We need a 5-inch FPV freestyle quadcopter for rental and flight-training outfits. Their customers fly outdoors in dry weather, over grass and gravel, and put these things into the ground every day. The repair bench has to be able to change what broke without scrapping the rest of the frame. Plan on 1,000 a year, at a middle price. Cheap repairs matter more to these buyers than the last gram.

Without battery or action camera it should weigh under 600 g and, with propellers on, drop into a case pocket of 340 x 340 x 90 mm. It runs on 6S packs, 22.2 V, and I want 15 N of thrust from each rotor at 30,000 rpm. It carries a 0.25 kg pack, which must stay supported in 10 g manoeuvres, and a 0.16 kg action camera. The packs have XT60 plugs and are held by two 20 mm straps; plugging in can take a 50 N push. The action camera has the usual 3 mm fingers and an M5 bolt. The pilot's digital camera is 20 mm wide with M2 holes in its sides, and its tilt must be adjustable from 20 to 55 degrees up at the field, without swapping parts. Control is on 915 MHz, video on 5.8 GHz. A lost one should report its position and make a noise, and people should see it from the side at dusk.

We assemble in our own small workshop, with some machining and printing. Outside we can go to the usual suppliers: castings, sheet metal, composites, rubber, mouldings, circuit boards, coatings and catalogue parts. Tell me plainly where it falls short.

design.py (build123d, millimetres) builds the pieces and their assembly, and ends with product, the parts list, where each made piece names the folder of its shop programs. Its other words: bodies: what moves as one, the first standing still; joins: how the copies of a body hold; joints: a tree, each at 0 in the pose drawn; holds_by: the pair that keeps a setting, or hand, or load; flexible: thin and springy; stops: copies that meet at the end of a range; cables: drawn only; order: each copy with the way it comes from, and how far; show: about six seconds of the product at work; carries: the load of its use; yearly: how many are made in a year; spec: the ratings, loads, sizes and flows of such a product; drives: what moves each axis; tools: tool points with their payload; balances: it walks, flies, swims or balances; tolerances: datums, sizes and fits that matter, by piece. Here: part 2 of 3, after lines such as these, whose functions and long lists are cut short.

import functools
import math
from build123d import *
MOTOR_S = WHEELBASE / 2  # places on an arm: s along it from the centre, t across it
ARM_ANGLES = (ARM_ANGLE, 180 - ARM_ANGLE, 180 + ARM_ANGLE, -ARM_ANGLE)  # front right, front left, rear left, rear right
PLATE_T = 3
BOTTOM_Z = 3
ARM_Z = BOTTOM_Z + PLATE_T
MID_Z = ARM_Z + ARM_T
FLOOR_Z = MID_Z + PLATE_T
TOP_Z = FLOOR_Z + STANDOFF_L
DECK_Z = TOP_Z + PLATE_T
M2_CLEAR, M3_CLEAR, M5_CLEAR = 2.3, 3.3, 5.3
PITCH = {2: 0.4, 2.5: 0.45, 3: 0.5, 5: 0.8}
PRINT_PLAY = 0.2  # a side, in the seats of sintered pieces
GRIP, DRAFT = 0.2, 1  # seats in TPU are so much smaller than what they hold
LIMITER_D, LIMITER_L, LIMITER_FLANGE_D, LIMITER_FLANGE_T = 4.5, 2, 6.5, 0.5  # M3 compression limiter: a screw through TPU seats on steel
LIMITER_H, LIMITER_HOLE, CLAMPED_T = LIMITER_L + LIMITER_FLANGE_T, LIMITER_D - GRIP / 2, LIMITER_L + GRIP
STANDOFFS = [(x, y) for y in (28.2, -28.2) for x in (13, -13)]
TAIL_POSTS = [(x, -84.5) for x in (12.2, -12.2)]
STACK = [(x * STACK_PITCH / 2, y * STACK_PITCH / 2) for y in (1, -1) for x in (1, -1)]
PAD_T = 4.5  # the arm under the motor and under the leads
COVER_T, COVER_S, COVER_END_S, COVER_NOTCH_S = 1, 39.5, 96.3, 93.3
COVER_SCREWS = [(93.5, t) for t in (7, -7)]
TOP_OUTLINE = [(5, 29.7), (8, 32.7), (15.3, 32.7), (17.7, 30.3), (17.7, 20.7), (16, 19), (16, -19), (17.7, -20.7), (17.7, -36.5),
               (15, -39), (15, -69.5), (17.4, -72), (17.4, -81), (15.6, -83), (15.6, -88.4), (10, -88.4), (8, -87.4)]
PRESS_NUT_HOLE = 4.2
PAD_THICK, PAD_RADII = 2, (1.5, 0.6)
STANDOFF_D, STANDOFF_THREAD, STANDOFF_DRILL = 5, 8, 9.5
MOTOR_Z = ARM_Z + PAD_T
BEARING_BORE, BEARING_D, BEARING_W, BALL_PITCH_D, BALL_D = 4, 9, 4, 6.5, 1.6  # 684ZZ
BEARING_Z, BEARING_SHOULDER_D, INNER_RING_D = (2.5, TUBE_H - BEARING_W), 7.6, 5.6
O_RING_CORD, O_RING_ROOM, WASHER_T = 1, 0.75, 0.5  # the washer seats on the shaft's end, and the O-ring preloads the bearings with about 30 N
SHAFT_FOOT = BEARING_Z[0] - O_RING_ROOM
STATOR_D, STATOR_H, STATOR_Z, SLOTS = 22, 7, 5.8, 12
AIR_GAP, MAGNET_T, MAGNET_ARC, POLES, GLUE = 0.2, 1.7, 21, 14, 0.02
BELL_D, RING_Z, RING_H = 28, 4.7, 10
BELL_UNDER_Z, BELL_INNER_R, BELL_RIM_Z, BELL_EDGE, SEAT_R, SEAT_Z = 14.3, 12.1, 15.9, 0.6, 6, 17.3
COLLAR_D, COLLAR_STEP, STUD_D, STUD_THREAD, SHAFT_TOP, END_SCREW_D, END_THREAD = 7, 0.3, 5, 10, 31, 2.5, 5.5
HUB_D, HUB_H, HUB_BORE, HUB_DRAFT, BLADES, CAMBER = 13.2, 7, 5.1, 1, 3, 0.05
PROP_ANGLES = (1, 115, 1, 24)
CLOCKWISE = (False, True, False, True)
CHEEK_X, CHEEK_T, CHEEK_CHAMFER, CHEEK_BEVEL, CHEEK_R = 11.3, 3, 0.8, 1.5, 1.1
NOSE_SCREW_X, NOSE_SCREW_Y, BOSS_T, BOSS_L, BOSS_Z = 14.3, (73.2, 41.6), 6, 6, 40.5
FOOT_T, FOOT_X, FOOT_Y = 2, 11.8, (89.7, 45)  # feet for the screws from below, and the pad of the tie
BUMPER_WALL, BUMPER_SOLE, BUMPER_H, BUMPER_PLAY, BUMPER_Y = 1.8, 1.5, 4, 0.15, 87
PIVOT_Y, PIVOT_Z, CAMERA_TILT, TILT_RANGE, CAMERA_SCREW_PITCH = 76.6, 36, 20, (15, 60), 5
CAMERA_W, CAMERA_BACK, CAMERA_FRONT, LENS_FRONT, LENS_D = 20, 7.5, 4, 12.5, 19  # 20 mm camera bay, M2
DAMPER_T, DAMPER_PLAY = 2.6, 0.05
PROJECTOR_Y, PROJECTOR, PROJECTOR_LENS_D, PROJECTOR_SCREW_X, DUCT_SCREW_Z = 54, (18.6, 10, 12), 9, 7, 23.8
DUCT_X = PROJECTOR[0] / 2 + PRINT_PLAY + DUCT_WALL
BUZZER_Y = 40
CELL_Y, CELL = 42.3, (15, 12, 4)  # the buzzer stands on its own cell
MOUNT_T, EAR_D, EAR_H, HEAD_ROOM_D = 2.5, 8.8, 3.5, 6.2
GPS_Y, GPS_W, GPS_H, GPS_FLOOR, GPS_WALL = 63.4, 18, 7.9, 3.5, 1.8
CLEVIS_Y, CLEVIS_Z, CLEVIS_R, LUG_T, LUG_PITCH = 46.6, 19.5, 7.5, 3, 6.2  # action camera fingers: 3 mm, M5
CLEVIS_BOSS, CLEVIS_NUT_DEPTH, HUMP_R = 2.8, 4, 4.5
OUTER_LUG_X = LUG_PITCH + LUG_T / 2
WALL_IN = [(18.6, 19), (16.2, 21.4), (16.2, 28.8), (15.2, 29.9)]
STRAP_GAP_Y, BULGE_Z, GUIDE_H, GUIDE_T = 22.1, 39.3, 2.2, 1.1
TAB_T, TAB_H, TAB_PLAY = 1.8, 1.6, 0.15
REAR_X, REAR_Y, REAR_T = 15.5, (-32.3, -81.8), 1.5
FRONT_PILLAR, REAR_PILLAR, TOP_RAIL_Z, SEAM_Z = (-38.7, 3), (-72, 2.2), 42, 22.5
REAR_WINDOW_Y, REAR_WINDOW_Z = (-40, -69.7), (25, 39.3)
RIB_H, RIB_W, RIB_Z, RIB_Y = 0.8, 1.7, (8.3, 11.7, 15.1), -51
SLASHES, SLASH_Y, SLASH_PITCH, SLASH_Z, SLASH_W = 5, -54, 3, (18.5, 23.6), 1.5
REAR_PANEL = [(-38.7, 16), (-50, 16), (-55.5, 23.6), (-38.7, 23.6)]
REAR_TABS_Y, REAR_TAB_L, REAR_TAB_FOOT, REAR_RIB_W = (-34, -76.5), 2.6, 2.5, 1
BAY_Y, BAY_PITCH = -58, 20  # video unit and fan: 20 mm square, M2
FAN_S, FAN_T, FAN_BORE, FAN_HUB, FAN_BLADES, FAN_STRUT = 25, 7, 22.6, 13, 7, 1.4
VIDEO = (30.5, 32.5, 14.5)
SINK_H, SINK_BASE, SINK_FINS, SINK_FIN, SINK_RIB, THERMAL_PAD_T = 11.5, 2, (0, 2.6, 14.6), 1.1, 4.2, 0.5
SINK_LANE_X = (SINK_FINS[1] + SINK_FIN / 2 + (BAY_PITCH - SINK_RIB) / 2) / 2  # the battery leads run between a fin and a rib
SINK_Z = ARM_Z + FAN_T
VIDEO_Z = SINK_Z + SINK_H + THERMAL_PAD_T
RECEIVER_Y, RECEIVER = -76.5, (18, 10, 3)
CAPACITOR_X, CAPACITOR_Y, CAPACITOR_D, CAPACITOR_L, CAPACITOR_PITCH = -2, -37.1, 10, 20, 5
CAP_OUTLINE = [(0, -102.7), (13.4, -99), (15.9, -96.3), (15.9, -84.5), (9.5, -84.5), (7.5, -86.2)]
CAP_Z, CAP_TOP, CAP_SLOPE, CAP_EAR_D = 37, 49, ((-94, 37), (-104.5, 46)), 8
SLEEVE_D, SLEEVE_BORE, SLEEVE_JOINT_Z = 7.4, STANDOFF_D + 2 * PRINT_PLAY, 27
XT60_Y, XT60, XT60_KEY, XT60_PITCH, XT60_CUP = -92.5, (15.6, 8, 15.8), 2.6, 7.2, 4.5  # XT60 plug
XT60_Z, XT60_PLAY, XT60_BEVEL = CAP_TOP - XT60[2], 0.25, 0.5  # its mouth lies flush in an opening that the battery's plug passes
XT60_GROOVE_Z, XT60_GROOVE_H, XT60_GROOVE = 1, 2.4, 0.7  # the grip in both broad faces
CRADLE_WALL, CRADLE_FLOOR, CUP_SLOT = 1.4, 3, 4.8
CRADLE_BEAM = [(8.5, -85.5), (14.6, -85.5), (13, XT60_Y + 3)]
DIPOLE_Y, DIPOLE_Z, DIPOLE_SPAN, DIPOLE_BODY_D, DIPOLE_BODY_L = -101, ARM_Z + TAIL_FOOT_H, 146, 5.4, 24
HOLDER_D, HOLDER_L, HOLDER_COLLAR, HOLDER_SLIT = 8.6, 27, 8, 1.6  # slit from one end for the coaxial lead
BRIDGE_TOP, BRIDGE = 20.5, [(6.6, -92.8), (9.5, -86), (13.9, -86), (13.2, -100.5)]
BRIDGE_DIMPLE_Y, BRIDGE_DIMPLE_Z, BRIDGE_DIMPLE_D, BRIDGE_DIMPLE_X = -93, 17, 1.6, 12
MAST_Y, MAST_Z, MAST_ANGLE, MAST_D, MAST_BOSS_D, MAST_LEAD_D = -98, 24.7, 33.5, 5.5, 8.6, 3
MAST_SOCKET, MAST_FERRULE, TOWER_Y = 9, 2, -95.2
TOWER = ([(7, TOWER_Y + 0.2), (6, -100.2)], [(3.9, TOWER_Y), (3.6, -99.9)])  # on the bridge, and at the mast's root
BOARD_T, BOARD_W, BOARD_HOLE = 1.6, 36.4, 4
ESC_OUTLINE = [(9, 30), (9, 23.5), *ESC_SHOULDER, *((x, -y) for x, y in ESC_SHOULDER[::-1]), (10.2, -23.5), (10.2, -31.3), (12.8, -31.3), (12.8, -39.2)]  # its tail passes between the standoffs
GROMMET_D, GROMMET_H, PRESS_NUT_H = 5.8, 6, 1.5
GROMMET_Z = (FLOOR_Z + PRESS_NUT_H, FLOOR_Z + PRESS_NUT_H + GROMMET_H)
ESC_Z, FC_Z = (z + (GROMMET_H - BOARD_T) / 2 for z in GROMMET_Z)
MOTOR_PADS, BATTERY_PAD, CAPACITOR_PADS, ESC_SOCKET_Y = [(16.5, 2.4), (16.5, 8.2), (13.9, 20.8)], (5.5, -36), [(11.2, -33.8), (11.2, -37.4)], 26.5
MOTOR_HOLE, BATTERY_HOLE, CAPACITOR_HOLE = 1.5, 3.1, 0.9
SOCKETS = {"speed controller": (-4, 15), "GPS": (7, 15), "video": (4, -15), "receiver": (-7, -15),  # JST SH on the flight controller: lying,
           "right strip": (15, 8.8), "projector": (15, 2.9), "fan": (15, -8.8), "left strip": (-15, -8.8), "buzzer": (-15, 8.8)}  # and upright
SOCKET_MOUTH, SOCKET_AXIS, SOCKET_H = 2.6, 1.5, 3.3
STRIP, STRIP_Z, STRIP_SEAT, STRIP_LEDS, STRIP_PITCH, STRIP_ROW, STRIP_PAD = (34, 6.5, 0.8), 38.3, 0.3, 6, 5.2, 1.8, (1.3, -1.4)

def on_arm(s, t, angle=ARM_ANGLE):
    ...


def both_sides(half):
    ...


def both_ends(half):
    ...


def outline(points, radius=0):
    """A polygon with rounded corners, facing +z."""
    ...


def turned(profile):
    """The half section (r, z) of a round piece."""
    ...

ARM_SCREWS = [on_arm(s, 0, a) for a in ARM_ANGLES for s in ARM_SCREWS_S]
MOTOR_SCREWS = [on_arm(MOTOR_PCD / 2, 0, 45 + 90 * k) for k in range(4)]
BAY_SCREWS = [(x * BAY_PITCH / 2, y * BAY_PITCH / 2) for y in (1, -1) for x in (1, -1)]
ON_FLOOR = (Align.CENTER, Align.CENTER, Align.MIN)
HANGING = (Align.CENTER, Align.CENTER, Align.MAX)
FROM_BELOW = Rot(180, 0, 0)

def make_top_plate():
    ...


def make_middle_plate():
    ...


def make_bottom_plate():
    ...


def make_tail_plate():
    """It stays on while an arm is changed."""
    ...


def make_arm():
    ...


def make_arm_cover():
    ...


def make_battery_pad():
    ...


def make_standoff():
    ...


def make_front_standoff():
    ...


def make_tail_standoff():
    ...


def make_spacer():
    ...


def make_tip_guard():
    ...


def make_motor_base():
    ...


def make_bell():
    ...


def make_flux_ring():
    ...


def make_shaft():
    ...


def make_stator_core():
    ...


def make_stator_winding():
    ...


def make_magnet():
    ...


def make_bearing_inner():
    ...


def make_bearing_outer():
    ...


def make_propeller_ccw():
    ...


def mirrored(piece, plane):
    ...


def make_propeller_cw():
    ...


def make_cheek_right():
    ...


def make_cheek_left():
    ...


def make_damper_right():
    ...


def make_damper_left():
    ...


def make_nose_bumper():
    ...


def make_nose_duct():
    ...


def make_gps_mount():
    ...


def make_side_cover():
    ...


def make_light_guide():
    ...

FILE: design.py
@functools.cache
def make_rear_cover_right():
    def panel(y0, y1, z0, z1):
        return Plane.YZ * outline([(y0, z0), (y1, z0), (y1, z1), (y0, z1)])

    front, rear = REAR_Y
    with BuildPart() as cover:
        extrude(panel(front, rear, ARM_Z, TOP_RAIL_Z), REAR_T)
        for y0, (y1, thick) in ((front, FRONT_PILLAR), (rear, REAR_PILLAR)):  # pillars with bevelled edges
            step = math.copysign(thick - REAR_T, y1 - y0)
            extrude(Pos(0, 0, ARM_Z) * outline([(0, y0), (REAR_T, y0), (thick, y0 + step), (thick, y1 - step), (REAR_T, y1), (0, y1)]), TOP_Z - ARM_Z)
        extrude(panel(FRONT_PILLAR[0] + 2, REAR_PILLAR[0] - 1, REAR_WINDOW_Z[1] + 0.7, TOP_RAIL_Z), FRONT_PILLAR[1])
        extrude(panel(*REAR_WINDOW_Y, *REAR_WINDOW_Z), REAR_T, mode=Mode.SUBTRACT)
        extrude(Pos(REAR_T, 0, 0) * panel(REAR_PILLAR[0], rear, SEAM_Z - 0.3, SEAM_Z + 0.3), REAR_T, mode=Mode.SUBTRACT)
        extrude(Plane.YZ * outline(REAR_PANEL), REAR_T + RIB_H)
        for z in RIB_Z:
            extrude(panel(RIB_Y, REAR_PILLAR[0] + 0.5, z - RIB_W / 2, z + RIB_W / 2), REAR_T + RIB_H)
        for k in range(SLASHES):
            y, lean = SLASH_Y - k * SLASH_PITCH, 0.72 * (SLASH_Z[1] - SLASH_Z[0])
            extrude(Plane.YZ * outline([(y, SLASH_Z[0]), (y - lean, SLASH_Z[1]), (y - lean - SLASH_W, SLASH_Z[1]), (y - SLASH_W, SLASH_Z[0])]), REAR_T + RIB_H)
        for y in REAR_TABS_Y:  # ribs that end in tabs
            for wide, low, high in ((REAR_RIB_W, ARM_Z, TOP_Z), (REAR_TAB_L, ARM_Z - TAB_H, ARM_Z + REAR_TAB_FOOT), (REAR_TAB_L, TOP_Z - REAR_TAB_FOOT, TOP_Z + TAB_H)):
                extrude(panel(y - wide / 2, y + wide / 2, low, high), -TAB_T)
    return cover.part


def make_rear_cover_left():
    return mirrored(make_rear_cover_right(), Plane.YZ)


# ======== Rear bay and tail
def sink_section():
    with BuildSketch() as section:
        with Locations((0, SINK_H)):
            Rectangle(2 * SINK_FINS[-1] + SINK_FIN, SINK_BASE, align=(Align.CENTER, Align.MAX))
        with Locations(*{(side * x, 0) for x in SINK_FINS for side in (1, -1)}):
            Rectangle(SINK_FIN, SINK_H, align=(Align.CENTER, Align.MIN))
        with Locations(*both_sides([(BAY_PITCH / 2, 0)])):
            Rectangle(SINK_RIB, SINK_H, align=(Align.CENTER, Align.MIN))
        fillet(section.vertices(), 0.4)
    return section.sketch


def make_heat_sink():
    with BuildPart() as sink:
        extrude(Plane.XZ * sink_section(), VIDEO[1] / 2, both=True)
        with Locations(*BAY_SCREWS):
            Hole(M2_CLEAR / 2)
    return sink.part


def xt60_outline(grow=0):
    x, y = XT60[0] / 2 + grow, XT60[1] / 2 + grow
    return outline(both_ends([(-x, y), (x - XT60_KEY, y), (x, y - XT60_KEY)]))


def make_tail_cap():
    (y0, z0), (y1, z1) = CAP_SLOPE
    with BuildPart() as cap:
        extrude(Pos(0, 0, CAP_Z) * outline(both_sides(CAP_OUTLINE), 1), CAP_TOP - CAP_Z)
        extrude(Plane.YZ * outline([(y0, z0), (y1, z1), (y1, z0)]), 20, both=True, mode=Mode.SUBTRACT)
        with Locations(*[(x, y, XT60_Z) for x, y in TAIL_POSTS]):
            Cylinder(SLEEVE_D / 2, TOP_Z - XT60_Z, align=ON_FLOOR)
        with Locations(*[(x, y, CAP_TOP) for x, y in TAIL_POSTS]):
            Cylinder(CAP_EAR_D / 2, CAP_TOP - DECK_Z, align=HANGING)
            CounterBoreHole(M3_CLEAR / 2, HEAD_ROOM_D / 2, CAP_TOP - DECK_Z - 1)
        with Locations(*[(x, y, TOP_Z) for x, y in TAIL_POSTS]):
            Cylinder(SLEEVE_BORE / 2, TOP_Z, align=HANGING, mode=Mode.SUBTRACT)
        with Locations((0, min(y for _, y in TOP_OUTLINE) - PRINT_PLAY, DECK_Z)):  # slot for the top plate
            Box(40, 20, PLATE_T + 2 * PRINT_PLAY, align=(Align.CENTER, Align.MIN, Align.MAX), mode=Mode.SUBTRACT)
        opening = ((CAP_Z, XT60_BEVEL), (CAP_Z + XT60_BEVEL, 0), (CAP_TOP - XT60_BEVEL, 0), (CAP_TOP, XT60_BEVEL))
        loft([Pos(0, XT60_Y, z) * xt60_outline(XT60_PLAY + bevel) for z, bevel in opening], ruled=True, mode=Mode.SUBTRACT)
    return cap.part


def make_plug_holder():
    """It keeps the XT60 on the standoffs with its leads, so that the lid lifts off freely. The plug slides in from the right, and the cap shuts it in."""
    wide, deep, _ = XT60
    floor = XT60_Z - CRADLE_FLOOR
    with BuildPart() as holder:
        with Locations(*[(x, y, SLEEVE_JOINT_Z) for x, y in TAIL_POSTS]):
            Cylinder(SLEEVE_D / 2, XT60_Z - SLEEVE_JOINT_Z, align=ON_FLOOR)
        extrude(Pos(0, 0, SLEEVE_JOINT_Z) * outline(both_sides(CRADLE_BEAM)), XT60_Z - SLEEVE_JOINT_Z)
        with Locations((wide / 2, XT60_Y, floor)):
            Box(wide + PRINT_PLAY + CRADLE_WALL, deep + 2 * (PRINT_PLAY + CRADLE_WALL), CAP_Z - floor, align=(Align.MAX, Align.CENTER, Align.MIN))
        with Locations((-wide / 2 - PRINT_PLAY, XT60_Y, XT60_Z)):
            Box(2 * wide, deep + 2 * PRINT_PLAY, XT60[2], align=(Align.MIN, Align.CENTER, Align.MIN), mode=Mode.SUBTRACT)
        with Locations(*[(wide / 2, XT60_Y + side * (deep + 2 * PRINT_PLAY - XT60_GROOVE) / 2, XT60_Z + XT60_GROOVE_Z + 0.1) for side in (1, -1)]):  # ribs
            Box(wide + PRINT_PLAY, XT60_GROOVE + 0.1, XT60_GROOVE_H - 0.2, align=(Align.MAX, Align.CENTER, Align.MIN))
        with Locations((-(XT60_PITCH + CUP_SLOT) / 2, XT60_Y, floor)):
            Box(2 * wide, CUP_SLOT, CRADLE_FLOOR, align=(Align.MIN, Align.CENTER, Align.MIN), mode=Mode.SUBTRACT)
        with Locations(*[(x, y, XT60_Z) for x, y in TAIL_POSTS]):
            Cylinder(SLEEVE_D / 2 + PRINT_PLAY, XT60[2], align=ON_FLOOR, mode=Mode.SUBTRACT)
            Hole(SLEEVE_BORE / 2)
    return holder.part


MAST = Plane((0, MAST_Y, MAST_Z), x_dir=(1, 0, 0), z_dir=(0, -math.cos(math.radians(MAST_ANGLE)), math.sin(math.radians(MAST_ANGLE))))
DIPOLE = Plane((0, DIPOLE_Y, DIPOLE_Z), x_dir=(0, 1, 0), z_dir=(1, 0, 0))


def antenna_mount_blank():
    """As it leaves the mould."""
    lean, r = (BRIDGE_TOP - DIPOLE_Z) * math.tan(math.radians(DRAFT)), SLEEVE_D / 2
    bridge_top = [(x + dx * lean, y + dy * lean) for (x, y), (dx, dy) in zip(BRIDGE, ((0.8, -1), (1, -1), (-1, -1), (-1, 1)))]
    with BuildPart() as boss:
        with Locations(MAST.location * Pos(0, 0, -MAST_SOCKET)):
            Cone(MAST_BOSS_D / 2 + 0.15, MAST_BOSS_D / 2 - 0.15, 2 * MAST_SOCKET, align=ON_FLOOR)
        split(bisect_by=Plane((0, TOWER_Y, MAST_Z), z_dir=(0, 1, 0.2 / (MAST_Z - BRIDGE_TOP))), keep=Keep.BOTTOM)
    with BuildPart() as mount:
        for x, y in TAIL_POSTS:  # sleeves, with a step at the bridge
            revolve(Pos(x, y) * turned([(0, DIPOLE_Z), (r + 0.2, DIPOLE_Z), (r + 0.1, BRIDGE_TOP), (r - 0.1, BRIDGE_TOP + 0.2), (r - 0.2, SLEEVE_JOINT_Z), (0, SLEEVE_JOINT_Z)]),
                    Axis((x, y, 0), (0, 0, 1)))
        loft([Pos(0, 0, z) * outline(both_sides(half)) for z, half in ((DIPOLE_Z, BRIDGE), (BRIDGE_TOP, bridge_top))], ruled=True)
        loft([Pos(0, 0, z) * outline(both_sides(half)) for z, half in zip((BRIDGE_TOP, MAST_Z), TOWER)], ruled=True)
        add(boss.part)
        revolve(DIPOLE.location * turned(both_ends([(0, HOLDER_L / 2 + 0.3), (HOLDER_D / 2, HOLDER_L / 2)])), Axis(DIPOLE.origin, DIPOLE.z_dir))
        with Locations(DIPOLE):
            Cylinder((DIPOLE_BODY_D - GRIP) / 2, 2 * HOLDER_L, mode=Mode.SUBTRACT)
        with Locations((HOLDER_COLLAR - HOLDER_L / 2, DIPOLE_Y, DIPOLE_Z)):
            Box(HOLDER_L, HOLDER_SLIT, HOLDER_D, align=(Align.MIN, Align.CENTER, Align.MAX), mode=Mode.SUBTRACT)
        with Locations(*[Plane((side * BRIDGE_DIMPLE_X, BRIDGE_DIMPLE_Y, BRIDGE_DIMPLE_Z), z_dir=(side, 0, 0)) for side in (1, -1)]):
            Cylinder(BRIDGE_DIMPLE_D / 2, 3, align=ON_FLOOR, mode=Mode.SUBTRACT)
        with Locations(*TAIL_POSTS):
            Cylinder(STANDOFF_D / 2, TOP_Z, align=ON_FLOOR, mode=Mode.SUBTRACT)
    return mount.part


def make_antenna_mount():
    blank = antenna_mount_blank()
    with BuildPart() as mount:
        add(blank)
        with Locations(MAST.offset(MAST_SOCKET)):
            CounterBoreHole(MAST_LEAD_D / 2, (MAST_D - GRIP) / 2, MAST_SOCKET, 2 * MAST_SOCKET)
        with Locations(MAST):  # the drill's point
            Cone(0, (MAST_D - GRIP) / 2, 0.3 * (MAST_D - GRIP), align=HANGING, mode=Mode.SUBTRACT)
    return mount.part


# ======== Boards
def board(shape, wire_holes=()):
    with BuildPart() as blank:
        extrude(shape, BOARD_T)
        for d, places in ((BOARD_HOLE, STACK), *wire_holes):
            with Locations(*places):
                Hole(d / 2)
    return blank.part


def make_speed_controller():
    return board(outline(both_sides(ESC_OUTLINE), 1), [(MOTOR_HOLE, both_sides(both_ends(MOTOR_PADS))), (BATTERY_HOLE, both_sides([BATTERY_PAD])), (CAPACITOR_HOLE, CAPACITOR_PADS)])


def make_flight_controller():
    return board(outline(both_sides([(BOARD_W / 2, BOARD_W / 2), (BOARD_W / 2, -BOARD_W / 2)]), 2.5))


def make_led_strip():
    with BuildPart() as strip:
        Box(*STRIP, align=ON_FLOOR)
    return strip.part


# ======== Bought units
def make_grommet():
    low, high, r = (GROMMET_H - BOARD_T) / 2, (GROMMET_H + BOARD_T) / 2, GROMMET_D / 2
    with BuildPart() as grommet:
        revolve(turned([(1.55, 0), (r - 0.4, 0), (r, 0.4), (r, low), (BOARD_HOLE / 2, low), (BOARD_HOLE / 2, high), (r, high), (r, GROMMET_H - 0.4),
                        (r - 0.4, GROMMET_H), (1.55, GROMMET_H)]), Axis.Z)
    return grommet.part


CAMERA_HOLES = [(side, z) for side in (1, -1) for z in (0, -CAMERA_SCREW_PITCH)]


def make_camera():
    """Origin on the pivot, looking along y."""
    lens, r = Plane((0, 0, -CAMERA_SCREW_PITCH / 2), z_dir=(0, 1, 0)), LENS_D / 2
    with BuildPart() as camera:
        with BuildSketch(lens.offset(-CAMERA_BACK)):
            RectangleRounded(CAMERA_W, CAMERA_W, 3)
        extrude(amount=CAMERA_BACK + CAMERA_FRONT)
        revolve(lens.location * turned([(0, 0), (r - 2, 0), (r - 2, 7), (r - 1.2, 7.6), (r - 1.2, 10), (r, 11), (r, LENS_FRONT - 0.6), (r - 0.6, LENS_FRONT),
                                        (r - 1.8, LENS_FRONT), (r - 2.6, LENS_FRONT - 1.2), (0, LENS_FRONT - 1.2)]), Axis(lens.origin, lens.z_dir))
        with Locations(lens.offset(LENS_FRONT - 13)):
            Sphere(13.2, arc_size1=63, align=None)
        for side, z in CAMERA_HOLES:
            with Locations(Plane((side * CAMERA_W / 2, 0, z), z_dir=(side, 0, 0))):
                Cylinder(1, 3, align=HANGING, mode=Mode.SUBTRACT)
    return camera.part


def make_video_unit():
    wide, long, high = VIDEO
    with BuildPart() as unit:
        with BuildSketch():
            RectangleRounded(wide, long, 1.5)
        extrude(amount=high)
        with BuildSketch(*[Plane.YZ.offset(side * wide / 2) for side in (1, -1)]):  # cooling slashes
            with Locations((3, high / 2)), GridLocations(2.5, 5, 9, 2):
                Rectangle(0.7, 4.6, rotation=-42)
        extrude(amount=0.4, both=True, mode=Mode.SUBTRACT)
        with Locations(*BAY_SCREWS):
            Cylinder(1, 4, align=ON_FLOOR, mode=Mode.SUBTRACT)
    return unit.part


def make_thermal_pad():
    with BuildPart() as pad:
        Box(VIDEO[0] - 2, VIDEO[1] - 2, THERMAL_PAD_T, align=ON_FLOOR)
        with Locations(*BAY_SCREWS):
            Hole(M2_CLEAR / 2)
    return pad.part


def make_fan_frame():
    with BuildPart() as frame:
        with BuildSketch():
            RectangleRounded(FAN_S, FAN_S, 2.1)
            Circle(FAN_BORE / 2, mode=Mode.SUBTRACT)
        extrude(amount=FAN_T)
        Cylinder(FAN_HUB / 2, FAN_STRUT, align=ON_FLOOR)
        with PolarLocations(0, 4, 45):
            Box(FAN_BORE / 2 + 0.5, 2, FAN_STRUT, align=(Align.MIN, Align.CENTER, Align.MIN))
        Cylinder(2, FAN_T - 2, align=ON_FLOOR)  # bearing tube
        with Locations(*BAY_SCREWS):
            Hole(2.8 / 2)
    return frame.part


def make_fan_rotor():
    low, high = FAN_STRUT + 0.4, FAN_T - 0.5
    with BuildPart() as vane:
        loft([Plane.YZ.offset(r) * Pos(0, (low + high) / 2) * Rot(0, 0, lean) * outline(both_sides([(half, 0.3), (half, -0.3)]))
              for r, half, lean in ((FAN_HUB / 2 - 0.8, 2.5, 48), (FAN_BORE / 2 - 1.1, 3.4, 30))], ruled=True)
    with BuildPart() as rotor:
        with Locations((0, 0, low)):
            Cylinder(FAN_HUB / 2, high - low, align=ON_FLOOR)
        Cylinder(2.05, FAN_T - 1.95, align=ON_FLOOR, mode=Mode.SUBTRACT)
        with PolarLocations(0, FAN_BLADES):
            add(vane.part)
    return rotor.part


def make_gps_module():
    with BuildPart() as gps:
        with BuildSketch():
            RectangleRounded(GPS_W, GPS_W, 2.2)
        extrude(amount=GPS_H - 0.1)
        with BuildSketch(Plane.XY.offset(GPS_H - 0.1)):  # the patch's electrode and feed pin
            RectangleRounded(GPS_W - 3, GPS_W - 3, 1)
        extrude(amount=0.1)
        with Locations((0, -1, GPS_H)):
            Cone(1.5, 0.7, 0.6, align=ON_FLOOR)
    return gps.part


def make_projector():
    with BuildPart() as projector:
        Box(*PROJECTOR, align=ON_FLOOR)
        Cylinder(PROJECTOR_LENS_D / 2, PLATE_T, align=HANGING)
        with Locations((0, 0, -PLATE_T)):
            Cone(PROJECTOR_LENS_D / 2 - 0.8, 2.5, 0.8, align=ON_FLOOR, mode=Mode.SUBTRACT)
        for side in (1, -1):
            with Locations((side * PROJECTOR_SCREW_X, 0, 0)):
                Cylinder(1, 4, align=ON_FLOOR, mode=Mode.SUBTRACT)
            with Locations(Plane((side * PROJECTOR[0] / 2, 0, DUCT_SCREW_Z - FLOOR_Z), z_dir=(side, 0, 0))):
                Cylinder(1, 5.5, align=HANGING, mode=Mode.SUBTRACT)
    return projector.part


def make_buzzer():
    with BuildPart() as buzzer:
        Cylinder(4.5, 5.5, align=ON_FLOOR)
        with Locations((0, 0, 5.5)):
            Hole(0.9, 1.5)
    return buzzer.part


def make_backup_cell():
    with BuildPart() as cell:
        Box(*CELL, align=ON_FLOOR)
    return cell.part


def make_receiver():
    with BuildPart() as receiver:
        Box(*RECEIVER, align=ON_FLOOR)
        chamfer(receiver.edges().group_by(Axis.Z)[-1], 0.6)
    return receiver.part


def make_capacitor():
    with BuildPart() as can:
        Cylinder(CAPACITOR_D / 2, CAPACITOR_L)
        fillet(can.edges().filter_by(GeomType.CIRCLE), 0.6)
    return can.part


def make_xt60_housing():
    with BuildPart() as housing:
        extrude(xt60_outline(), XT60[2])
        extrude(Pos(0, 0, XT60[2]) * xt60_outline(-0.8), -7.5, mode=Mode.SUBTRACT)
        with Locations(*[(0, side * XT60[1] / 2, XT60_GROOVE_Z) for side in (1, -1)]):
            Box(2 * XT60[0], 2 * XT60_GROOVE, XT60_GROOVE_H, align=ON_FLOOR, mode=Mode.SUBTRACT)
        with Locations(*both_sides([(XT60_PITCH / 2, 0)])):
            Hole(3.5 / 2)
    return housing.part


def make_xt60_pin():
    with BuildPart() as pin:
        revolve(turned([(1.5, -XT60_CUP), (2.1, -XT60_CUP), (2.1, 0), (1.75, 0), (1.75, XT60[2] - 1.2), (1.4, XT60[2] - 0.6), (0.8, XT60[2] - 0.6), (0.8, 9), (0, 9), (0, -1), (1.5, -1)]), Axis.Z)
    return pin.part


def make_video_antenna():
    sleeve, cap, seam, end, r = 21.3, 42.8, 58, 60.3, 8
    with BuildPart() as antenna:
        revolve(turned([(0, -MAST_FERRULE), (0.8, -MAST_FERRULE), (0.8, 0), (MAST_D / 2 - 0.4, 0), (MAST_D / 2, 0.6), (MAST_D / 2, sleeve - 0.5), (2.2, sleeve), (1.6, sleeve), (1.6, cap - 2.5), (2.5, cap - 2), (2.5, cap), (r - 1, cap),
                        (r, cap + 1), (r, seam - 0.2), (r - 0.3, seam), (r, seam + 0.2), (r, end - 0.8), (r - 0.8, end), (0, end)]), Axis.Z)
    return antenna.part


def make_receiver_antenna():
    body, tip = DIPOLE_BODY_L / 2, DIPOLE_SPAN / 2
    half = [(0, tip), (1, tip), (1.5, tip - 0.8), (1.5, tip - 14), (0.6, tip - 16), (0.6, body + 6.5), (1.3, body + 4), (DIPOLE_BODY_D / 2, body)]
    with BuildPart() as antenna:
        revolve(turned(both_ends(half)), Axis.Z)
    return antenna.part


# ======== Standard parts
def screw(d, length, head, socket, socket_depth):
    """head: its (r, z) from the shank outward and up."""
    top, tip = head[-1][1], 0.12 * d
    with BuildPart() as part:
        revolve(turned([(0, -length), (d / 2 - tip, -length), (d / 2, tip - length), *head, (0, top)]), Axis.Z)
        with BuildSketch(Plane.XY.offset(top)):
            RegularPolygon(socket / 2, 6, major_radius=False)
        extrude(amount=-socket_depth, mode=Mode.SUBTRACT)
    return part.part


def button_screw(d, length):  # ISO 7380
    r, k, socket = {2.5: (2.35, 1.4, 1.5), 3: (2.85, 1.65, 2)}[d]
    return screw(d, length, [(d / 2, 0), (r, 0), (r, 0.15 * k), (0.91 * r, 0.42 * k), (0.72 * r, 0.75 * k), (0.45 * r, k)], socket, 0.65 * k)


def cap_screw(length):  # ISO 4762 M2
    return screw(2, length, [(1, 0), (1.9, 0), (1.9, 1.8), (1.75, 2)], 1.5, 1.1)


def countersunk_screw(length):  # ISO 10642 M3
    return screw(3, length, [(1.5, -1.86), (3.36, 0)], 2, 1.3)


def hex_nut(d, flats, height):
    with BuildPart() as nut:
        with BuildSketch():
            RegularPolygon(flats / 2, 6, major_radius=False)
        extrude(amount=height)
        edge = 0.08 * flats
        revolve(turned([(d / 2, 0), (flats / 2, 0), (flats / 2 + edge, 0.6 * edge), (flats / 2 + edge, height - 0.6 * edge), (flats / 2, height), (d / 2, height)]), Axis.Z, mode=Mode.INTERSECT)
    return nut.part


PROP_NUT_H = 6.3


def make_propeller_nut():
    with BuildPart() as nut:
        add(hex_nut(STUD_D, 8, 4.6))
        revolve(turned([(2.5, 0), (5.5, 0), (5.5, 0.7), (3.8, 1.6), (3.8, PROP_NUT_H - 0.7), (3.2, PROP_NUT_H), (2.5, PROP_NUT_H)]), Axis.Z)
    return nut.part


def make_stack_nut():  # ISO 10511 M3
    with BuildPart() as nut:
        add(hex_nut(3, 5.5, 2.4))
        revolve(turned([(1.5, 2), (2.6, 2), (2.6, 3.6), (2.2, 4), (1.5, 4)]), Axis.Z)
    return nut.part


def make_press_nut():
    with BuildPart() as nut:
        Cylinder(6.3 / 2, PRESS_NUT_H, align=ON_FLOOR)
        Cylinder(PRESS_NUT_HOLE / 2, 0.9, align=HANGING)
        Hole(3 / 2)
    return nut.part


def make_limiter():
    """The foot of its shank is on z = 0."""
    with BuildPart() as limiter:
        revolve(turned([(1.6, 0), (LIMITER_D / 2 - 0.15, 0), (LIMITER_D / 2, 0.3), (LIMITER_D / 2, LIMITER_L), (LIMITER_FLANGE_D / 2, LIMITER_L), (LIMITER_FLANGE_D / 2, LIMITER_H), (1.6, LIMITER_H)]), Axis.Z)
    return limiter.part


def make_o_ring():  # 4 x 1
    with BuildPart() as ring:
        Torus((BEARING_BORE + O_RING_CORD) / 2, O_RING_CORD / 2)
    return ring.part


def plain_washer(d):  # ISO 7089
    bore, outside = {2.5: (2.7, 6), 3: (3.2, 7)}[d]
    with BuildPart() as washer:
        Cylinder(outside / 2, WASHER_T, align=ON_FLOOR)
        Hole(bore / 2)
    return washer.part


# ======== Places
ARMS = [Rot(0, 0, a) for a in ARM_ANGLES]
ARM_SCREW_Z = BOTTOM_Z - WASHER_T  # on their washers the arm screws end flush with the press nuts, 1 under the speed controller's switches
MOTORS = [arm * Pos(MOTOR_S, 0, MOTOR_Z) for arm in ARMS]
ROTORS = [Pos(motor.position) * Rot(0, 0, a) for motor, a in zip(MOTORS, PROP_ANGLES)]
CAMERA = Pos(0, PIVOT_Y, PIVOT_Z) * Rot(CAMERA_TILT, 0, 0)
SIDES = (Rot(0, 0, 0), Rot(0, 0, 180))
STRIP_X = WALL_IN[0][0] - STRIP_SEAT - STRIP[2]
STRIP_PLACE = Plane((STRIP_X, 0, STRIP_Z), x_dir=(0, 1, 0), z_dir=(1, 0, 0)).location

if __name__ == "__main__":
    arm, arm_cover, guard, post, tail_post = make_arm(), make_arm_cover(), make_tip_guard(), make_standoff(), make_tail_standoff()
    base, bell, ring, shaft, magnet = make_motor_base(), make_bell(), make_flux_ring(), make_shaft(), make_magnet()
    core, winding, inner, outer = make_stator_core(), make_stator_winding(), make_bearing_inner(), make_bearing_outer()
    ccw, cw, prop_nut, press_nut, washer = make_propeller_ccw(), make_propeller_cw(), make_propeller_nut(), make_press_nut(), plain_washer(END_SCREW_D)
    side_cover, guide, strip, grommet, xt60_pin = make_side_cover(), make_light_guide(), make_led_strip(), make_grommet(), make_xt60_pin()
    front_post, spacer, limiter, o_ring, arm_washer = make_front_standoff(), make_spacer(), make_limiter(), make_o_ring(), plain_washer(3)
    m3 = {length: button_screw(3, length) for length in (6, 8, 10, 16, 20)}
    m2 = {length: cap_screw(length) for length in (6, 25)}
    end_screw, top_screw, stack_screw, stack_nut = button_screw(END_SCREW_D, 5), countersunk_screw(10), countersunk_screw(22), make_stack_nut()
    assembly = Compound(children=[
        Pos(0, 0, MID_Z) * make_middle_plate(),  # Middle plate-1
        Pos(0, 0, BOTTOM_Z) * make_bottom_plate(),  # Bottom plate-1
        Pos(0, 0, BOTTOM_Z) * make_tail_plate(),  # Tail plate-1
        Pos(0, 0, TOP_Z) * make_top_plate(),  # Top plate-1
        Pos(0, 0, DECK_Z) * make_battery_pad(),  # Battery pad-1
        *[place * Pos(0, 0, ARM_Z) * arm for place in ARMS],  # Arm
        *[place * Pos(0, 0, MID_Z - COVER_T) * arm_cover for place in ARMS],  # Arm cover
        *[place * Pos(s, t, MID_Z) * m2[6] for place in ARMS for s, t in COVER_SCREWS],  # Cover screw
        *[place * Pos(MOTOR_S, 0, ARM_Z) * guard for place in ARMS],  # Tip guard
        *[Pos(x, y, FLOOR_Z) * press_nut for x, y in (*ARM_SCREWS, *STACK)],  # Press nut
        *[Pos(x, y, ARM_SCREW_Z) * arm_washer for x, y in ARM_SCREWS],  # Arm washer
        *[Pos(x, y, ARM_SCREW_Z) * FROM_BELOW * m3[16] for x, y in ARM_SCREWS],  # Arm screw
        *[Pos(x, y, MID_Z) * FROM_BELOW * stack_screw for x, y in STACK],  # Stack screw
        *[Pos(x, y, FLOOR_Z) * front_post for x, y in STANDOFFS[:2]],  # Front standoff
        *[Pos(x, y, FLOOR_Z) * post for x, y in STANDOFFS[2:]],  # Standoff
        *[Pos(x, y, ARM_Z) * tail_post for x, y in TAIL_POSTS],  # Tail standoff
        *[Pos(x, y, z) * FROM_BELOW * m3[8] for places, z in ((STANDOFFS[:2], MID_Z), (TAIL_POSTS, BOTTOM_Z)) for x, y in places],  # Standoff screw
        *[Pos(x, y, ARM_Z) * spacer for x, y in STANDOFFS[2:]],  # Spacer
        *[Pos(x, y, BOTTOM_Z) * FROM_BELOW * m3[20] for x, y in STANDOFFS[2:]],  # Spacer screw
        *[Pos(x, y, DECK_Z) * top_screw for x, y in STANDOFFS],  # Top screw
        *[Pos(x, y, DECK_Z + 1) * m3[10] for x, y in TAIL_POSTS],  # Tail screw
        *[place * base for place in MOTORS],  # Motor base
        *[place * Pos(x, y, -PAD_T) * FROM_BELOW * limiter for place in MOTORS for x, y in MOTOR_SCREWS],  # Limiter
        *[place * Pos(x, y, -PAD_T - LIMITER_H) * FROM_BELOW * m3[10] for place in MOTORS for x, y in MOTOR_SCREWS],  # Motor screw, thread lock
        *[place * Pos(0, 0, STATOR_Z) * core for place in MOTORS],  # Stator core
        *[place * Pos(0, 0, STATOR_Z) * winding for place in MOTORS],  # Stator winding
        *[place * Pos(0, 0, z) * outer for place in MOTORS for z in BEARING_Z],  # Bearing outer ring
        *[place * Pos(0, 0, z) * inner for place in MOTORS for z in BEARING_Z],  # Bearing inner ring
        *[place * shaft for place in ROTORS],  # Motor shaft
        *[place * bell for place in ROTORS],  # Bell
        *[place * Pos(0, 0, RING_Z) * ring for place in ROTORS],  # Flux ring
        *[place * Rot(0, 0, 360 / POLES * k) * Pos(0, 0, STATOR_Z) * magnet for place in ROTORS for k in range(POLES)],  # Magnet
        *[place * Pos(0, 0, SHAFT_FOOT + O_RING_ROOM / 2) * o_ring for place in ROTORS],  # Preload O-ring
        *[place * Pos(0, 0, SHAFT_FOOT - WASHER_T) * washer for place in ROTORS],  # Shaft washer
        *[place * Pos(0, 0, SHAFT_FOOT - WASHER_T) * FROM_BELOW * end_screw for place in ROTORS],  # Shaft screw, thread lock
        *[place * Pos(0, 0, SEAT_Z) * ccw for place, right in zip(ROTORS, CLOCKWISE) if not right],  # Propeller CCW
        *[place * Pos(0, 0, SEAT_Z) * cw for place, right in zip(ROTORS, CLOCKWISE) if right],  # Propeller CW
        *[place * Pos(0, 0, SEAT_Z + HUB_H) * prop_nut for place in ROTORS],  # Propeller nut
        Pos(CHEEK_X, 0, 0) * make_cheek_right(),  # Right cheek-1
        Pos(-CHEEK_X, 0, 0) * make_cheek_left(),  # Left cheek-1
        Pos(CHEEK_X, 0, 0) * make_damper_right(),  # Right damper-1
        Pos(-CHEEK_X, 0, 0) * make_damper_left(),  # Left damper-1
        CAMERA * make_camera(),  # Camera-1

        *[CAMERA * Pos(side * (CHEEK_X + DAMPER_T), 0, z) * Rot(0, side * 90, 0) * m2[6] for side, z in CAMERA_HOLES],  # Camera screw, thread lock
        Pos(0, 0, MID_Z) * make_nose_bumper(),  # Nose bumper-1
        *[Pos(side * FOOT_X, FOOT_Y[0], MID_Z - BUMPER_SOLE) * FROM_BELOW * m3[8] for side in (1, -1)],  # Bumper screw
        *[Pos(side * FOOT_X, FOOT_Y[1], MID_Z) * FROM_BELOW * m3[6] for side in (1, -1)],  # Cheek screw
        Pos(0, PROJECTOR_Y, FLOOR_Z) * make_projector(),  # Projector-1
        *[Pos(side * PROJECTOR_SCREW_X, PROJECTOR_Y, MID_Z) * FROM_BELOW * m2[6] for side in (1, -1)],  # Projector screw
        make_nose_duct(),  # Nose duct-1
        *[Pos(side * DUCT_X, PROJECTOR_Y, DUCT_SCREW_Z) * Rot(0, side * 90, 0) * m2[6] for side in (1, -1)],  # Duct screw
        Pos(0, CELL_Y, FLOOR_Z) * make_backup_cell(),  # Backup cell-1
        Pos(0, BUZZER_Y, FLOOR_Z + CELL[2]) * make_buzzer(),  # Buzzer-1
        Pos(0, 0, DECK_Z) * make_gps_mount(),  # GPS mount-1
        Pos(0, GPS_Y, DECK_Z + GPS_FLOOR) * make_gps_module(),  # GPS module-1
        *[Pos(side * NOSE_SCREW_X, y, DECK_Z) * limiter for side in (1, -1) for y in NOSE_SCREW_Y],  # Limiter
        *[Pos(side * NOSE_SCREW_X, y, DECK_Z + LIMITER_H) * m3[6] for side in (1, -1) for y in NOSE_SCREW_Y],  # Mount screw
        Pos(CLEVIS_NUT_DEPTH - CLEVIS_BOSS - OUTER_LUG_X, CLEVIS_Y, DECK_Z + CLEVIS_Z) * Rot(0, -90, 0) * Rot(0, 0, 30) * hex_nut(5, 8, 4.7),  # Clevis nut-1
        *[place * side_cover for place in SIDES],  # Side cover
        *[place * Pos(0, 0, BULGE_Z) * guide for place in SIDES],  # Light guide
        *[place * STRIP_PLACE * strip for place in SIDES],  # LED strip
        Pos(REAR_X, 0, 0) * make_rear_cover_right(),  # Right rear cover-1
        Pos(-REAR_X, 0, 0) * make_rear_cover_left(),  # Left rear cover-1
        Pos(0, 0, ESC_Z) * make_speed_controller(),  # Speed controller-1
        Pos(0, 0, FC_Z) * make_flight_controller(),  # Flight controller-1
        *[Pos(x, y, z) * grommet for z in GROMMET_Z for x, y in STACK],  # Grommet
        *[Pos(x, y, GROMMET_Z[1] + GROMMET_H) * Rot(0, 0, 30) * stack_nut for x, y in STACK],  # Stack nut
        Pos(CAPACITOR_X, CAPACITOR_Y, ARM_Z + CAPACITOR_D / 2) * Rot(0, 90, 0) * make_capacitor(),  # Capacitor-1
        Pos(0, BAY_Y, ARM_Z) * make_fan_frame(),  # Fan frame-1
        Pos(0, BAY_Y, ARM_Z) * make_fan_rotor(),  # Fan rotor-1
        Pos(0, BAY_Y, SINK_Z) * make_heat_sink(),  # Heat sink-1
        Pos(0, BAY_Y, SINK_Z + SINK_H) * make_thermal_pad(),  # Thermal pad-1
        Pos(0, BAY_Y, VIDEO_Z) * make_video_unit(),  # Video unit-1
        *[Pos(x, BAY_Y + y, BOTTOM_Z) * FROM_BELOW * m2[25] for x, y in BAY_SCREWS],  # Video screw
        Pos(0, RECEIVER_Y, ARM_Z) * make_receiver(),  # Receiver-1
        make_antenna_mount(),  # Antenna mount-1
        MAST.location * make_video_antenna(),  # Video antenna-1
        DIPOLE.location * make_receiver_antenna(),  # Receiver antenna-1
        make_plug_holder(),  # Plug holder-1
        make_tail_cap(),  # Tail cap-1
        Pos(0, XT60_Y, XT60_Z) * make_xt60_housing(),  # XT60 housing-1
        *[Pos(side * XT60_PITCH / 2, XT60_Y, XT60_Z) * xt60_pin for side in (1, -1)],  # XT60 pin
    ])


# ======== Product
CORNERS = ("front right", "front left", "rear left", "rear right")
UP, DOWN, FORWARD, BACK, RIGHT, LEFT = [0, 0, 1], [0, 0, -1], [0, 1, 0], [0, -1, 0], [1, 0, 0], [-1, 0, 0]
CARBON, BLACK, ANODISED = "#2b2c2e plastic", "#1b1c1d plastic", "black anodised"


def copies(name, count, first=1):
    return [f"{name}-{k}" for k in range(first, first + count)]


def share(name, each, k):
    """The copies of a piece that belong to corner k."""
    return copies(name, each, k * each + 1)


def made(folder, material, finish):
    return {"folder": folder, "material": material, "finish": finish}


def unit(name, material, finish, grams, threads=()):
    return {"bought": name, "material": material, "finish": finish, "grams": grams, **({"threads": list(threads)} if threads else {})}


def tapped(d, start, end):
    return {"male": False, "d": d, "pitch": PITCH[d], "from": list(start), "to": list(end)}


def black(name):
    return {"bought": name, "finish": "blackened steel"}


def close_fits(rounds, *faces):
    """rounds: diameter, height and band of each seat, all true to one axis. faces: a radius and the heights of shoulders there; the first is the datum."""
    points = [[r, 0, z] for r, *heights in faces for z in heights]
    return {"general": "ISO 2768-mK", **({"datums": points[:1]} if points else {}),
            "features": [*({"at": [0, 0, z], "d": d, "size": size, "position": 0.02, "ra": 0.8} for d, z, size in rounds), *({"at": at, "place": 0.03} for at in points[1:])]}


def put(names, way, travel=30):
    return {"put": [names] if isinstance(names, str) else names, "from": way, "travel": travel}


def cable(d, finish, *way, first="frame"):
    return {"d": d, "finish": finish, "through": [[first if k == 0 else "frame", list(at), list(heading)] for k, (at, heading) in enumerate(way)]}


def wires(count, *way):
    """Supply, return and signal wires in one bundle."""
    places = [(-0.4, 0), (0.4, 0)] if count == 2 else [(x, z) for z in (-0.3, 0.3) for x in (-0.4, 0.4)]
    return [cable(0.8, f"{colour} plastic", *(((x + dx, y - dz, z + dz), heading) for (x, y, z), heading in way))
            for (dx, dz), colour in zip(places, ("red", "black", "yellow", "white"))]


def propeller(k):
    return f"Propeller {'CW' if CLOCKWISE[k] else 'CCW'}-{k // 2 + 1}"


def motor_steps(k):
    n, corner = k + 1, CORNERS[k]
    lower, upper = ([f"Bearing {ring} ring-{2 * k + j}" for ring in ("outer", "inner")] for j in (1, 2))
    # The flux ring is pressed on with retaining compound. Once the magnets have set, the rotor is balanced to G6.3 with putty under them.
    return [{"group": f"{corner} rotor", "steps": [{"put": [f"Bell-{n}"]}, put(f"Motor shaft-{n}", DOWN), put(f"Flux ring-{n}", DOWN), put(share("Magnet", POLES, k), DOWN)]},
            {"group": f"{corner} motor", "steps": [{"put": [f"Motor base-{n}"]}, put(lower, DOWN), put(upper, UP), put([f"Stator core-{n}", f"Stator winding-{n}"], UP),
                                                   put(f"@{corner} rotor", UP), put(f"Preload O-ring-{n}", DOWN), put(f"Shaft washer-{n}", DOWN), put(f"Shaft screw, thread lock-{n}", DOWN)]},
            {"group": f"{corner} arm", "steps": [{"put": [f"Arm-{n}"]}, put(f"@{corner} motor", UP), put(f"Tip guard-{n}", DOWN), put(share("Limiter", 4, k), DOWN),
                                                 put(share("Motor screw, thread lock", 4, k), DOWN), put(f"Arm cover-{n}", UP), put(share("Cover screw", 2, k), UP)]}]


def motor_lead(corner, j):
    """One of a motor's three leads, from its winding along the arm and up under the hood to its pad."""
    sx, sy = ((1, 1), (-1, 1), (-1, -1), (1, -1))[corner]
    t, low, inward, (pad_x, pad_y) = (j - 1) * 1.9, MOTOR_Z + 1, on_arm(-1, 0), MOTOR_PADS[(1, 0, 2)[j]]
    way = [((*on_arm(MOTOR_S - 8.2, t), MOTOR_Z + 4.2), (*on_arm(-0.55, 0), -1)), ((*on_arm(MOTOR_S - 14, t), low), (*inward, 0)), ((*on_arm(42, t), low), (*inward, 0)),
           ((*on_arm(35.4, t), 15.3), (*on_arm(-0.6, 0), 0.8)), ((*on_arm(31, t - 0.3), 20.3), (*on_arm(-0.75, -0.15), 0.6))]
    way += ([((19.8, 11, 23.4), (-0.8, -1, 0.2))],
            [((19.6, 12.6, 24), (-1, -1, 0.2)), ((15.2, 6.8, 24.7), (-0.2, -1, 0))],  # past the nearer pad, over its switch
            [((18.6, pad_y - 0.9, 23.1), (-1, 0.2, 0.2))])[j]
    way.append(((pad_x, pad_y, ESC_TOP + 0.9), ((-1, -0.6, -0.2), (0.5, -1, -0.5), (-1, 0.1, 0))[j]))
    return cable(1.8, "black rubber", *[((sx * x, sy * y, z), (sx * u, sy * v, w)) for (x, y, z), (u, v, w) in way])


def battery_lead(side, finish):
    """From its cup through a lane of the heat sink, to its pad under the board's tail."""
    d = 4.3
    z = ESC_Z - d / 2
    return cable(d, finish, ((side * XT60_PITCH / 2, XT60_Y, XT60_Z - XT60_CUP), (0, 0.25, -1)), *(((side * SINK_LANE_X, BAY_Y + dy, z), FORWARD) for dy in (-21, 16)),
                 ((side * BATTERY_PAD[0], BATTERY_PAD[1], z), FORWARD))


def capacitor_leg(k, finish):
    (x, y), z = CAPACITOR_PADS[k], ARM_Z + CAPACITOR_D / 2
    foot = (CAPACITOR_X + CAPACITOR_L / 2, CAPACITOR_Y + (0.5 - k) * CAPACITOR_PITCH, z)
    return cable(0.9, finish, (foot, RIGHT), ((x, foot[1], z + x - foot[0]), UP), ((x, y, ESC_Z), UP))


def plug(name):
    """Where a lead meets its socket on the flight controller, and its heading."""
    x, y = SOCKETS[name]
    if abs(x) > abs(y):
        return (x, y, FC_TOP + SOCKET_H), DOWN
    return (x, y + math.copysign(SOCKET_MOUTH, y), FC_TOP + SOCKET_AXIS), BACK if y > 0 else FORWARD


def stack_wire(k, colour):
    """One of the eight wires between the two boards."""
    dx, ((x, y, z), heading) = 3.5 - k, plug("speed controller")
    return cable(0.8, f"{colour} plastic", ((dx, ESC_SOCKET_Y + SOCKET_MOUTH, ESC_TOP + SOCKET_AXIS), FORWARD),
                 ((dx, ESC_SOCKET_Y + 5.6, (ESC_TOP + FC_TOP) / 2 + SOCKET_AXIS), UP), ((dx, ESC_SOCKET_Y + SOCKET_MOUTH, z), BACK), ((dx + x, y, z), heading))


ESC_TOP, FC_TOP = ESC_Z + BOARD_T, FC_Z + BOARD_T
MAST_BACK = tuple(-MAST.z_dir)

product = {
    "name": "5-inch FPV freestyle quadcopter",
    "yearly": 1000,
    "pieces": {
        # The frame's screws go in with medium thread lock, as do those named so
        "Top plate": made("top_plate", "phenolic laminate", CARBON),
        "Middle plate": made("middle_plate", "carbon fibre laminate", CARBON),  # polyimide tape under the boards and in the lead slots
        "Bottom plate": made("bottom_plate", "phenolic laminate", CARBON),
        "Tail plate": made("tail_plate", "phenolic laminate", CARBON),
        "Arm": made("arm", "phenolic laminate", CARBON),
        "Arm cover": made("arm_cover", "phenolic laminate", CARBON),
        "Battery pad": made("battery_pad", "silicone", "black rubber"),
        "Tip guard": made("tip_guard", "TPU", BLACK),
        "Standoff": made("standoff", "aluminium 6061-T6", ANODISED),
        "Front standoff": made("front_standoff", "aluminium 6061-T6", ANODISED),
        "Tail standoff": made("tail_standoff", "aluminium 6061-T6", ANODISED),
        "Spacer": made("spacer", "aluminium 6061-T6", ANODISED),
        "Motor base": made("motor_base", "aluminium 7075-T6", ANODISED),
        "Bell": made("bell", "aluminium 7075-T6", ANODISED),
        "Flux ring": made("flux_ring", "mild steel S235", "black paint"),
        "Motor shaft": made("motor_shaft", "alloy steel 42CrMo4", "nickel"),
        "Propeller CCW": made("propeller_ccw", "PA6", "#a3a78f plastic"),
        "Propeller CW": made("propeller_cw", "PA6", "#a3a78f plastic"),
        "Right cheek": made("cheek_right", "aluminium 7075-T6", ANODISED),
        "Left cheek": made("cheek_left", "aluminium 7075-T6", ANODISED),
        "Right damper": made("damper_right", "TPU", BLACK),
        "Left damper": made("damper_left", "TPU", BLACK),
        "Nose bumper": made("nose_bumper", "TPU", BLACK),
        "Nose duct": made("nose_duct", "PA12", BLACK),
        "GPS mount": made("gps_mount", "TPU", BLACK),
        "Side cover": made("side_cover", "PC-ABS", "#242527 plastic"),
        "Light guide": made("light_guide", "PC", "clear"),
        "Right rear cover": made("rear_cover_right", "PC-ABS", "#242527 plastic"),
        "Left rear cover": made("rear_cover_left", "PC-ABS", "#242527 plastic"),
        "Heat sink": made("heat_sink", "aluminium 6063-T6", ANODISED),
        "Tail cap": made("tail_cap", "PA12", BLACK),
        "Plug holder": made("plug_holder", "PA12", BLACK),
        "Antenna mount": made("antenna_mount", "TPU", BLACK),
        "Speed controller": made("speed_controller", "FR4", BLACK),
        "Flight controller": made("flight_controller", "FR4", BLACK),
        "LED strip": made("led_strip", "FR4", BLACK),
        "Stator core": unit("wound brushless motor stator 2207, 12 slots, 1800 KV, 25 V 40 A", "silicon steel", "dark grey paint", 8.4),
        "Stator winding": unit("wound brushless motor stator 2207, 12 slots, 1800 KV, 25 V 40 A", "copper", "copper", 5.5),
        "Magnet": unit("arc magnet N52SH, 4.4 x 7 x 1.7", "neodymium", "nickel", 0.4),
        "Bearing outer ring": {"bought": "BEARING 684"},
        "Bearing inner ring": {"bought": "BEARING 684"},
        "Preload O-ring": {"bought": "ORING 4x1"},
        "Limiter": unit("flanged compression limiter M3, 4.5 x 2.5", "stainless steel", "stainless steel", 0.22),
        "Shaft washer": {"bought": "ISO7089 M2.5"},
        "Arm washer": black("ISO7089 M3"),
        "Shaft screw, thread lock": black("ISO7380 M2.5x5"),
        "Propeller nut": unit("flanged nylon-insert lock nut M5", "steel", "blackened steel", 1.8, [tapped(5, (0, 0, 0), (0, 0, PROP_NUT_H))]),
        "Camera": unit("digital FPV camera, 20 mm, 155 degree lens", "aluminium and glass", "#141414 plastic", 8.3,
                       [tapped(2, (side * CAMERA_W / 2, 0, z), (side * (CAMERA_W / 2 - 3), 0, z)) for side, z in CAMERA_HOLES]),
        "Video unit": unit("digital video transmitter, 5.8 GHz, 7.4 to 26 V 9 W", "aluminium", "#3a3c3f paint", 28, [tapped(2, (x, y, 0), (x, y, 4)) for x, y in BAY_SCREWS]),
        "Thermal pad": unit("thermal pad 0.5 mm, 6 W/mK", "silicone", "grey rubber", 1.2),
        "Fan frame": unit("axial fan with brushless motor, 25 x 25 x 7, 5 V 0.5 W", "PBT-GF30", "black plastic", 3),
        "Fan rotor": unit("axial fan with brushless motor, 25 x 25 x 7, 5 V 0.5 W", "PBT-GF30", "dark grey plastic", 2),
        "GPS module": unit("GPS receiver with 18 mm ceramic patch antenna, 5 V 0.2 W", "ceramic", "#ece7da plastic", 7.5),
        "Receiver": unit("radio receiver 915 MHz, 5 V 0.3 W", "FR4", "black plastic", 1.2),
        "Projector": unit("LED pattern projector, 5 V 1 W", "aluminium", ANODISED, 6,
                          [t for side in (1, -1) for t in (tapped(2, (side * PROJECTOR_SCREW_X, 0, 0), (side * PROJECTOR_SCREW_X, 0, 4)),
                                                           tapped(2, (side * PROJECTOR[0] / 2, 0, DUCT_SCREW_Z - FLOOR_Z), (side * (PROJECTOR[0] / 2 - 5.5), 0, DUCT_SCREW_Z - FLOOR_Z)))]),
        "Buzzer": unit("buzzer 9 x 5.5, 5 V 30 mA", "PBT", "black plastic", 0.8),
        "Backup cell": unit("lithium-polymer cell with protection, 3.7 V 40 mAh, 15 x 12 x 4", "aluminium", "#a9acb0 plastic", 1.3),
        "Capacitor": unit("electrolytic capacitor 330 uF 63 V, 10 x 20, low ESR", "aluminium", "black plastic", 2.6),
        "XT60 housing": unit("XT60 battery connector, male, 60 A", "PA6", "black plastic", 1.3),
        "XT60 pin": unit("XT60 battery connector, male, 60 A", "brass", "gold", 1.3),
        "Video antenna": unit("5.8 GHz video antenna, 16 mm cap, with coaxial lead", "ABS", "black plastic", 5),
        "Receiver antenna": unit("915 MHz T dipole antenna with coaxial lead", "TPU", "black plastic", 3.4),
        "Grommet": {**unit("flight stack damping grommet M3, 4 mm hole", "silicone", "yellow rubber", 0.1), "flexible": True},  # folds to pass its hole
        "Press nut": {"bought": "CLINCH M3"},
        "Stack nut": {"bought": "ISO10511 M3"},
        "Stack screw": black("ISO10642 M3x22"),
        "Clevis nut": {"bought": "ISO4032 M5", "finish": "stainless steel"},
        "Top screw": {"bought": "ISO10642 M3x10", "finish": "stainless steel"},
        **{name: black(f"ISO7380 M3x{length}") for name, length in (("Arm screw", 16), ("Standoff screw", 8), ("Spacer screw", 20), ("Tail screw", 10), ("Motor screw, thread lock", 10),
                                                                     ("Bumper screw", 8), ("Cheek screw", 6), ("Mount screw", 6))},
        **{name: {"bought": "ISO4762 M2x6", "finish": "stainless steel"} for name in ("Cover screw", "Camera screw, thread lock", "Projector screw", "Duct screw")},
        "Video screw": black("ISO4762 M2x25"),
    },
    "bodies": {
        "frame": ["Middle plate-1"],
        **{f"{corner} rotor": [*(f"{name}-{k + 1}" for name in ("Bell", "Flux ring", "Motor shaft", "Preload O-ring", "Shaft washer", "Shaft screw, thread lock", "Propeller nut")), propeller(k),
                               *share("Magnet", POLES, k), *share("Bearing inner ring", 2, k)] for k, corner in enumerate(CORNERS)},
        "camera": ["Camera-1", *copies("Camera screw, thread lock", 4)],
        "fan": ["Fan rotor-1"],
    },
    "joins": [
        *(join for k in range(4) for join in (
            [f"Motor shaft-{k + 1}", f"Bell-{k + 1}", "press"], [f"Flux ring-{k + 1}", f"Bell-{k + 1}", "press"], [f"Stator core-{k + 1}", f"Motor base-{k + 1}", "glue"],
            *([magnet, f"{seat}-{k + 1}", "glue"] for magnet in share("Magnet", POLES, k) for seat in ("Flux ring", "Bell")),
            *([ring, f"Motor base-{k + 1}", "press"] for ring in share("Bearing outer ring", 2, k)))),
        *([nut, "Middle plate-1", "press"] for nut in copies("Press nut", 12)),
        *([f"{name}-{n}", f"Side cover-{n}", "glue"] for n in (1, 2) for name in ("Light guide", "LED strip")),
        ["Battery pad-1", "Top plate-1", "glue"],  # by its self-adhesive back
        ["Receiver-1", "Tail plate-1", "glue"], ["Backup cell-1", "Middle plate-1", "glue"], ["Buzzer-1", "Backup cell-1", "glue"],  # by double-sided tape
        ["Capacitor-1", "Tail plate-1", "glue"],
        *([limiter, holder, "press"] for k, holder in enumerate([*copies("Tip guard", 4), "GPS mount-1"]) for limiter in share("Limiter", 4, k)),
        ["GPS module-1", "GPS mount-1", "press"], ["Clevis nut-1", "GPS mount-1", "press"],
        ["Video antenna-1", "Antenna mount-1", "press"], ["Receiver antenna-1", "Antenna mount-1", "press"],
        *([f"Side cover-{n}", f"{post}-{n}", "snap"] for n in (1, 2) for post in ("Front standoff", "Standoff")),
    ],
    "joints": [
        *({"name": f"{corner} rotor", "type": "hinge", "on": "frame", "moves": f"{corner} rotor", "at": list(MOTORS[k].position), "axis": UP} for k, corner in enumerate(CORNERS)),
        {"name": "camera tilt", "type": "hinge", "on": "frame", "moves": "camera", "at": [0, PIVOT_Y, PIVOT_Z], "axis": RIGHT,
         "range": [a - CAMERA_TILT for a in TILT_RANGE], "holds_by": ["Right damper-1", "Camera-1"]},
        {"name": "fan", "type": "hinge", "on": "frame", "moves": "fan", "at": [0, BAY_Y, ARM_Z], "axis": UP},
    ],
    "stops": [{"joint": "camera tilt", "at": a - CAMERA_TILT, "between": pair}
              for a, pair in zip(TILT_RANGE, (["Camera-1", "Nose duct-1"], ["Camera screw, thread lock-2", "Right damper-1"]))],
    "drives": [
        *({"joint": f"{corner} rotor", "by": [f"Stator core-{k + 1}", f"Flux ring-{k + 1}"], "rated": 0.11, "peak": 0.22, "speed": 180000} for k, corner in enumerate(CORNERS)),
        {"joint": "fan", "by": ["Fan frame-1", "Fan rotor-1"], "rated": 0.0002, "peak": 0.0004, "speed": 72000},
    ],
    "tools": [{"on": "GPS mount-1", "at": [0, CLEVIS_Y, DECK_Z + CLEVIS_Z], "payload_kg": 0.16},  # action camera
              {"on": "Battery pad-1", "at": [0, 0, DECK_Z + PAD_THICK], "payload_kg": 0.25}],  # battery
    "balances": True,
    "carries": [{"on": ["Battery pad-1"], "newtons": 25}],  # a 0.25 kg pack at 10 g
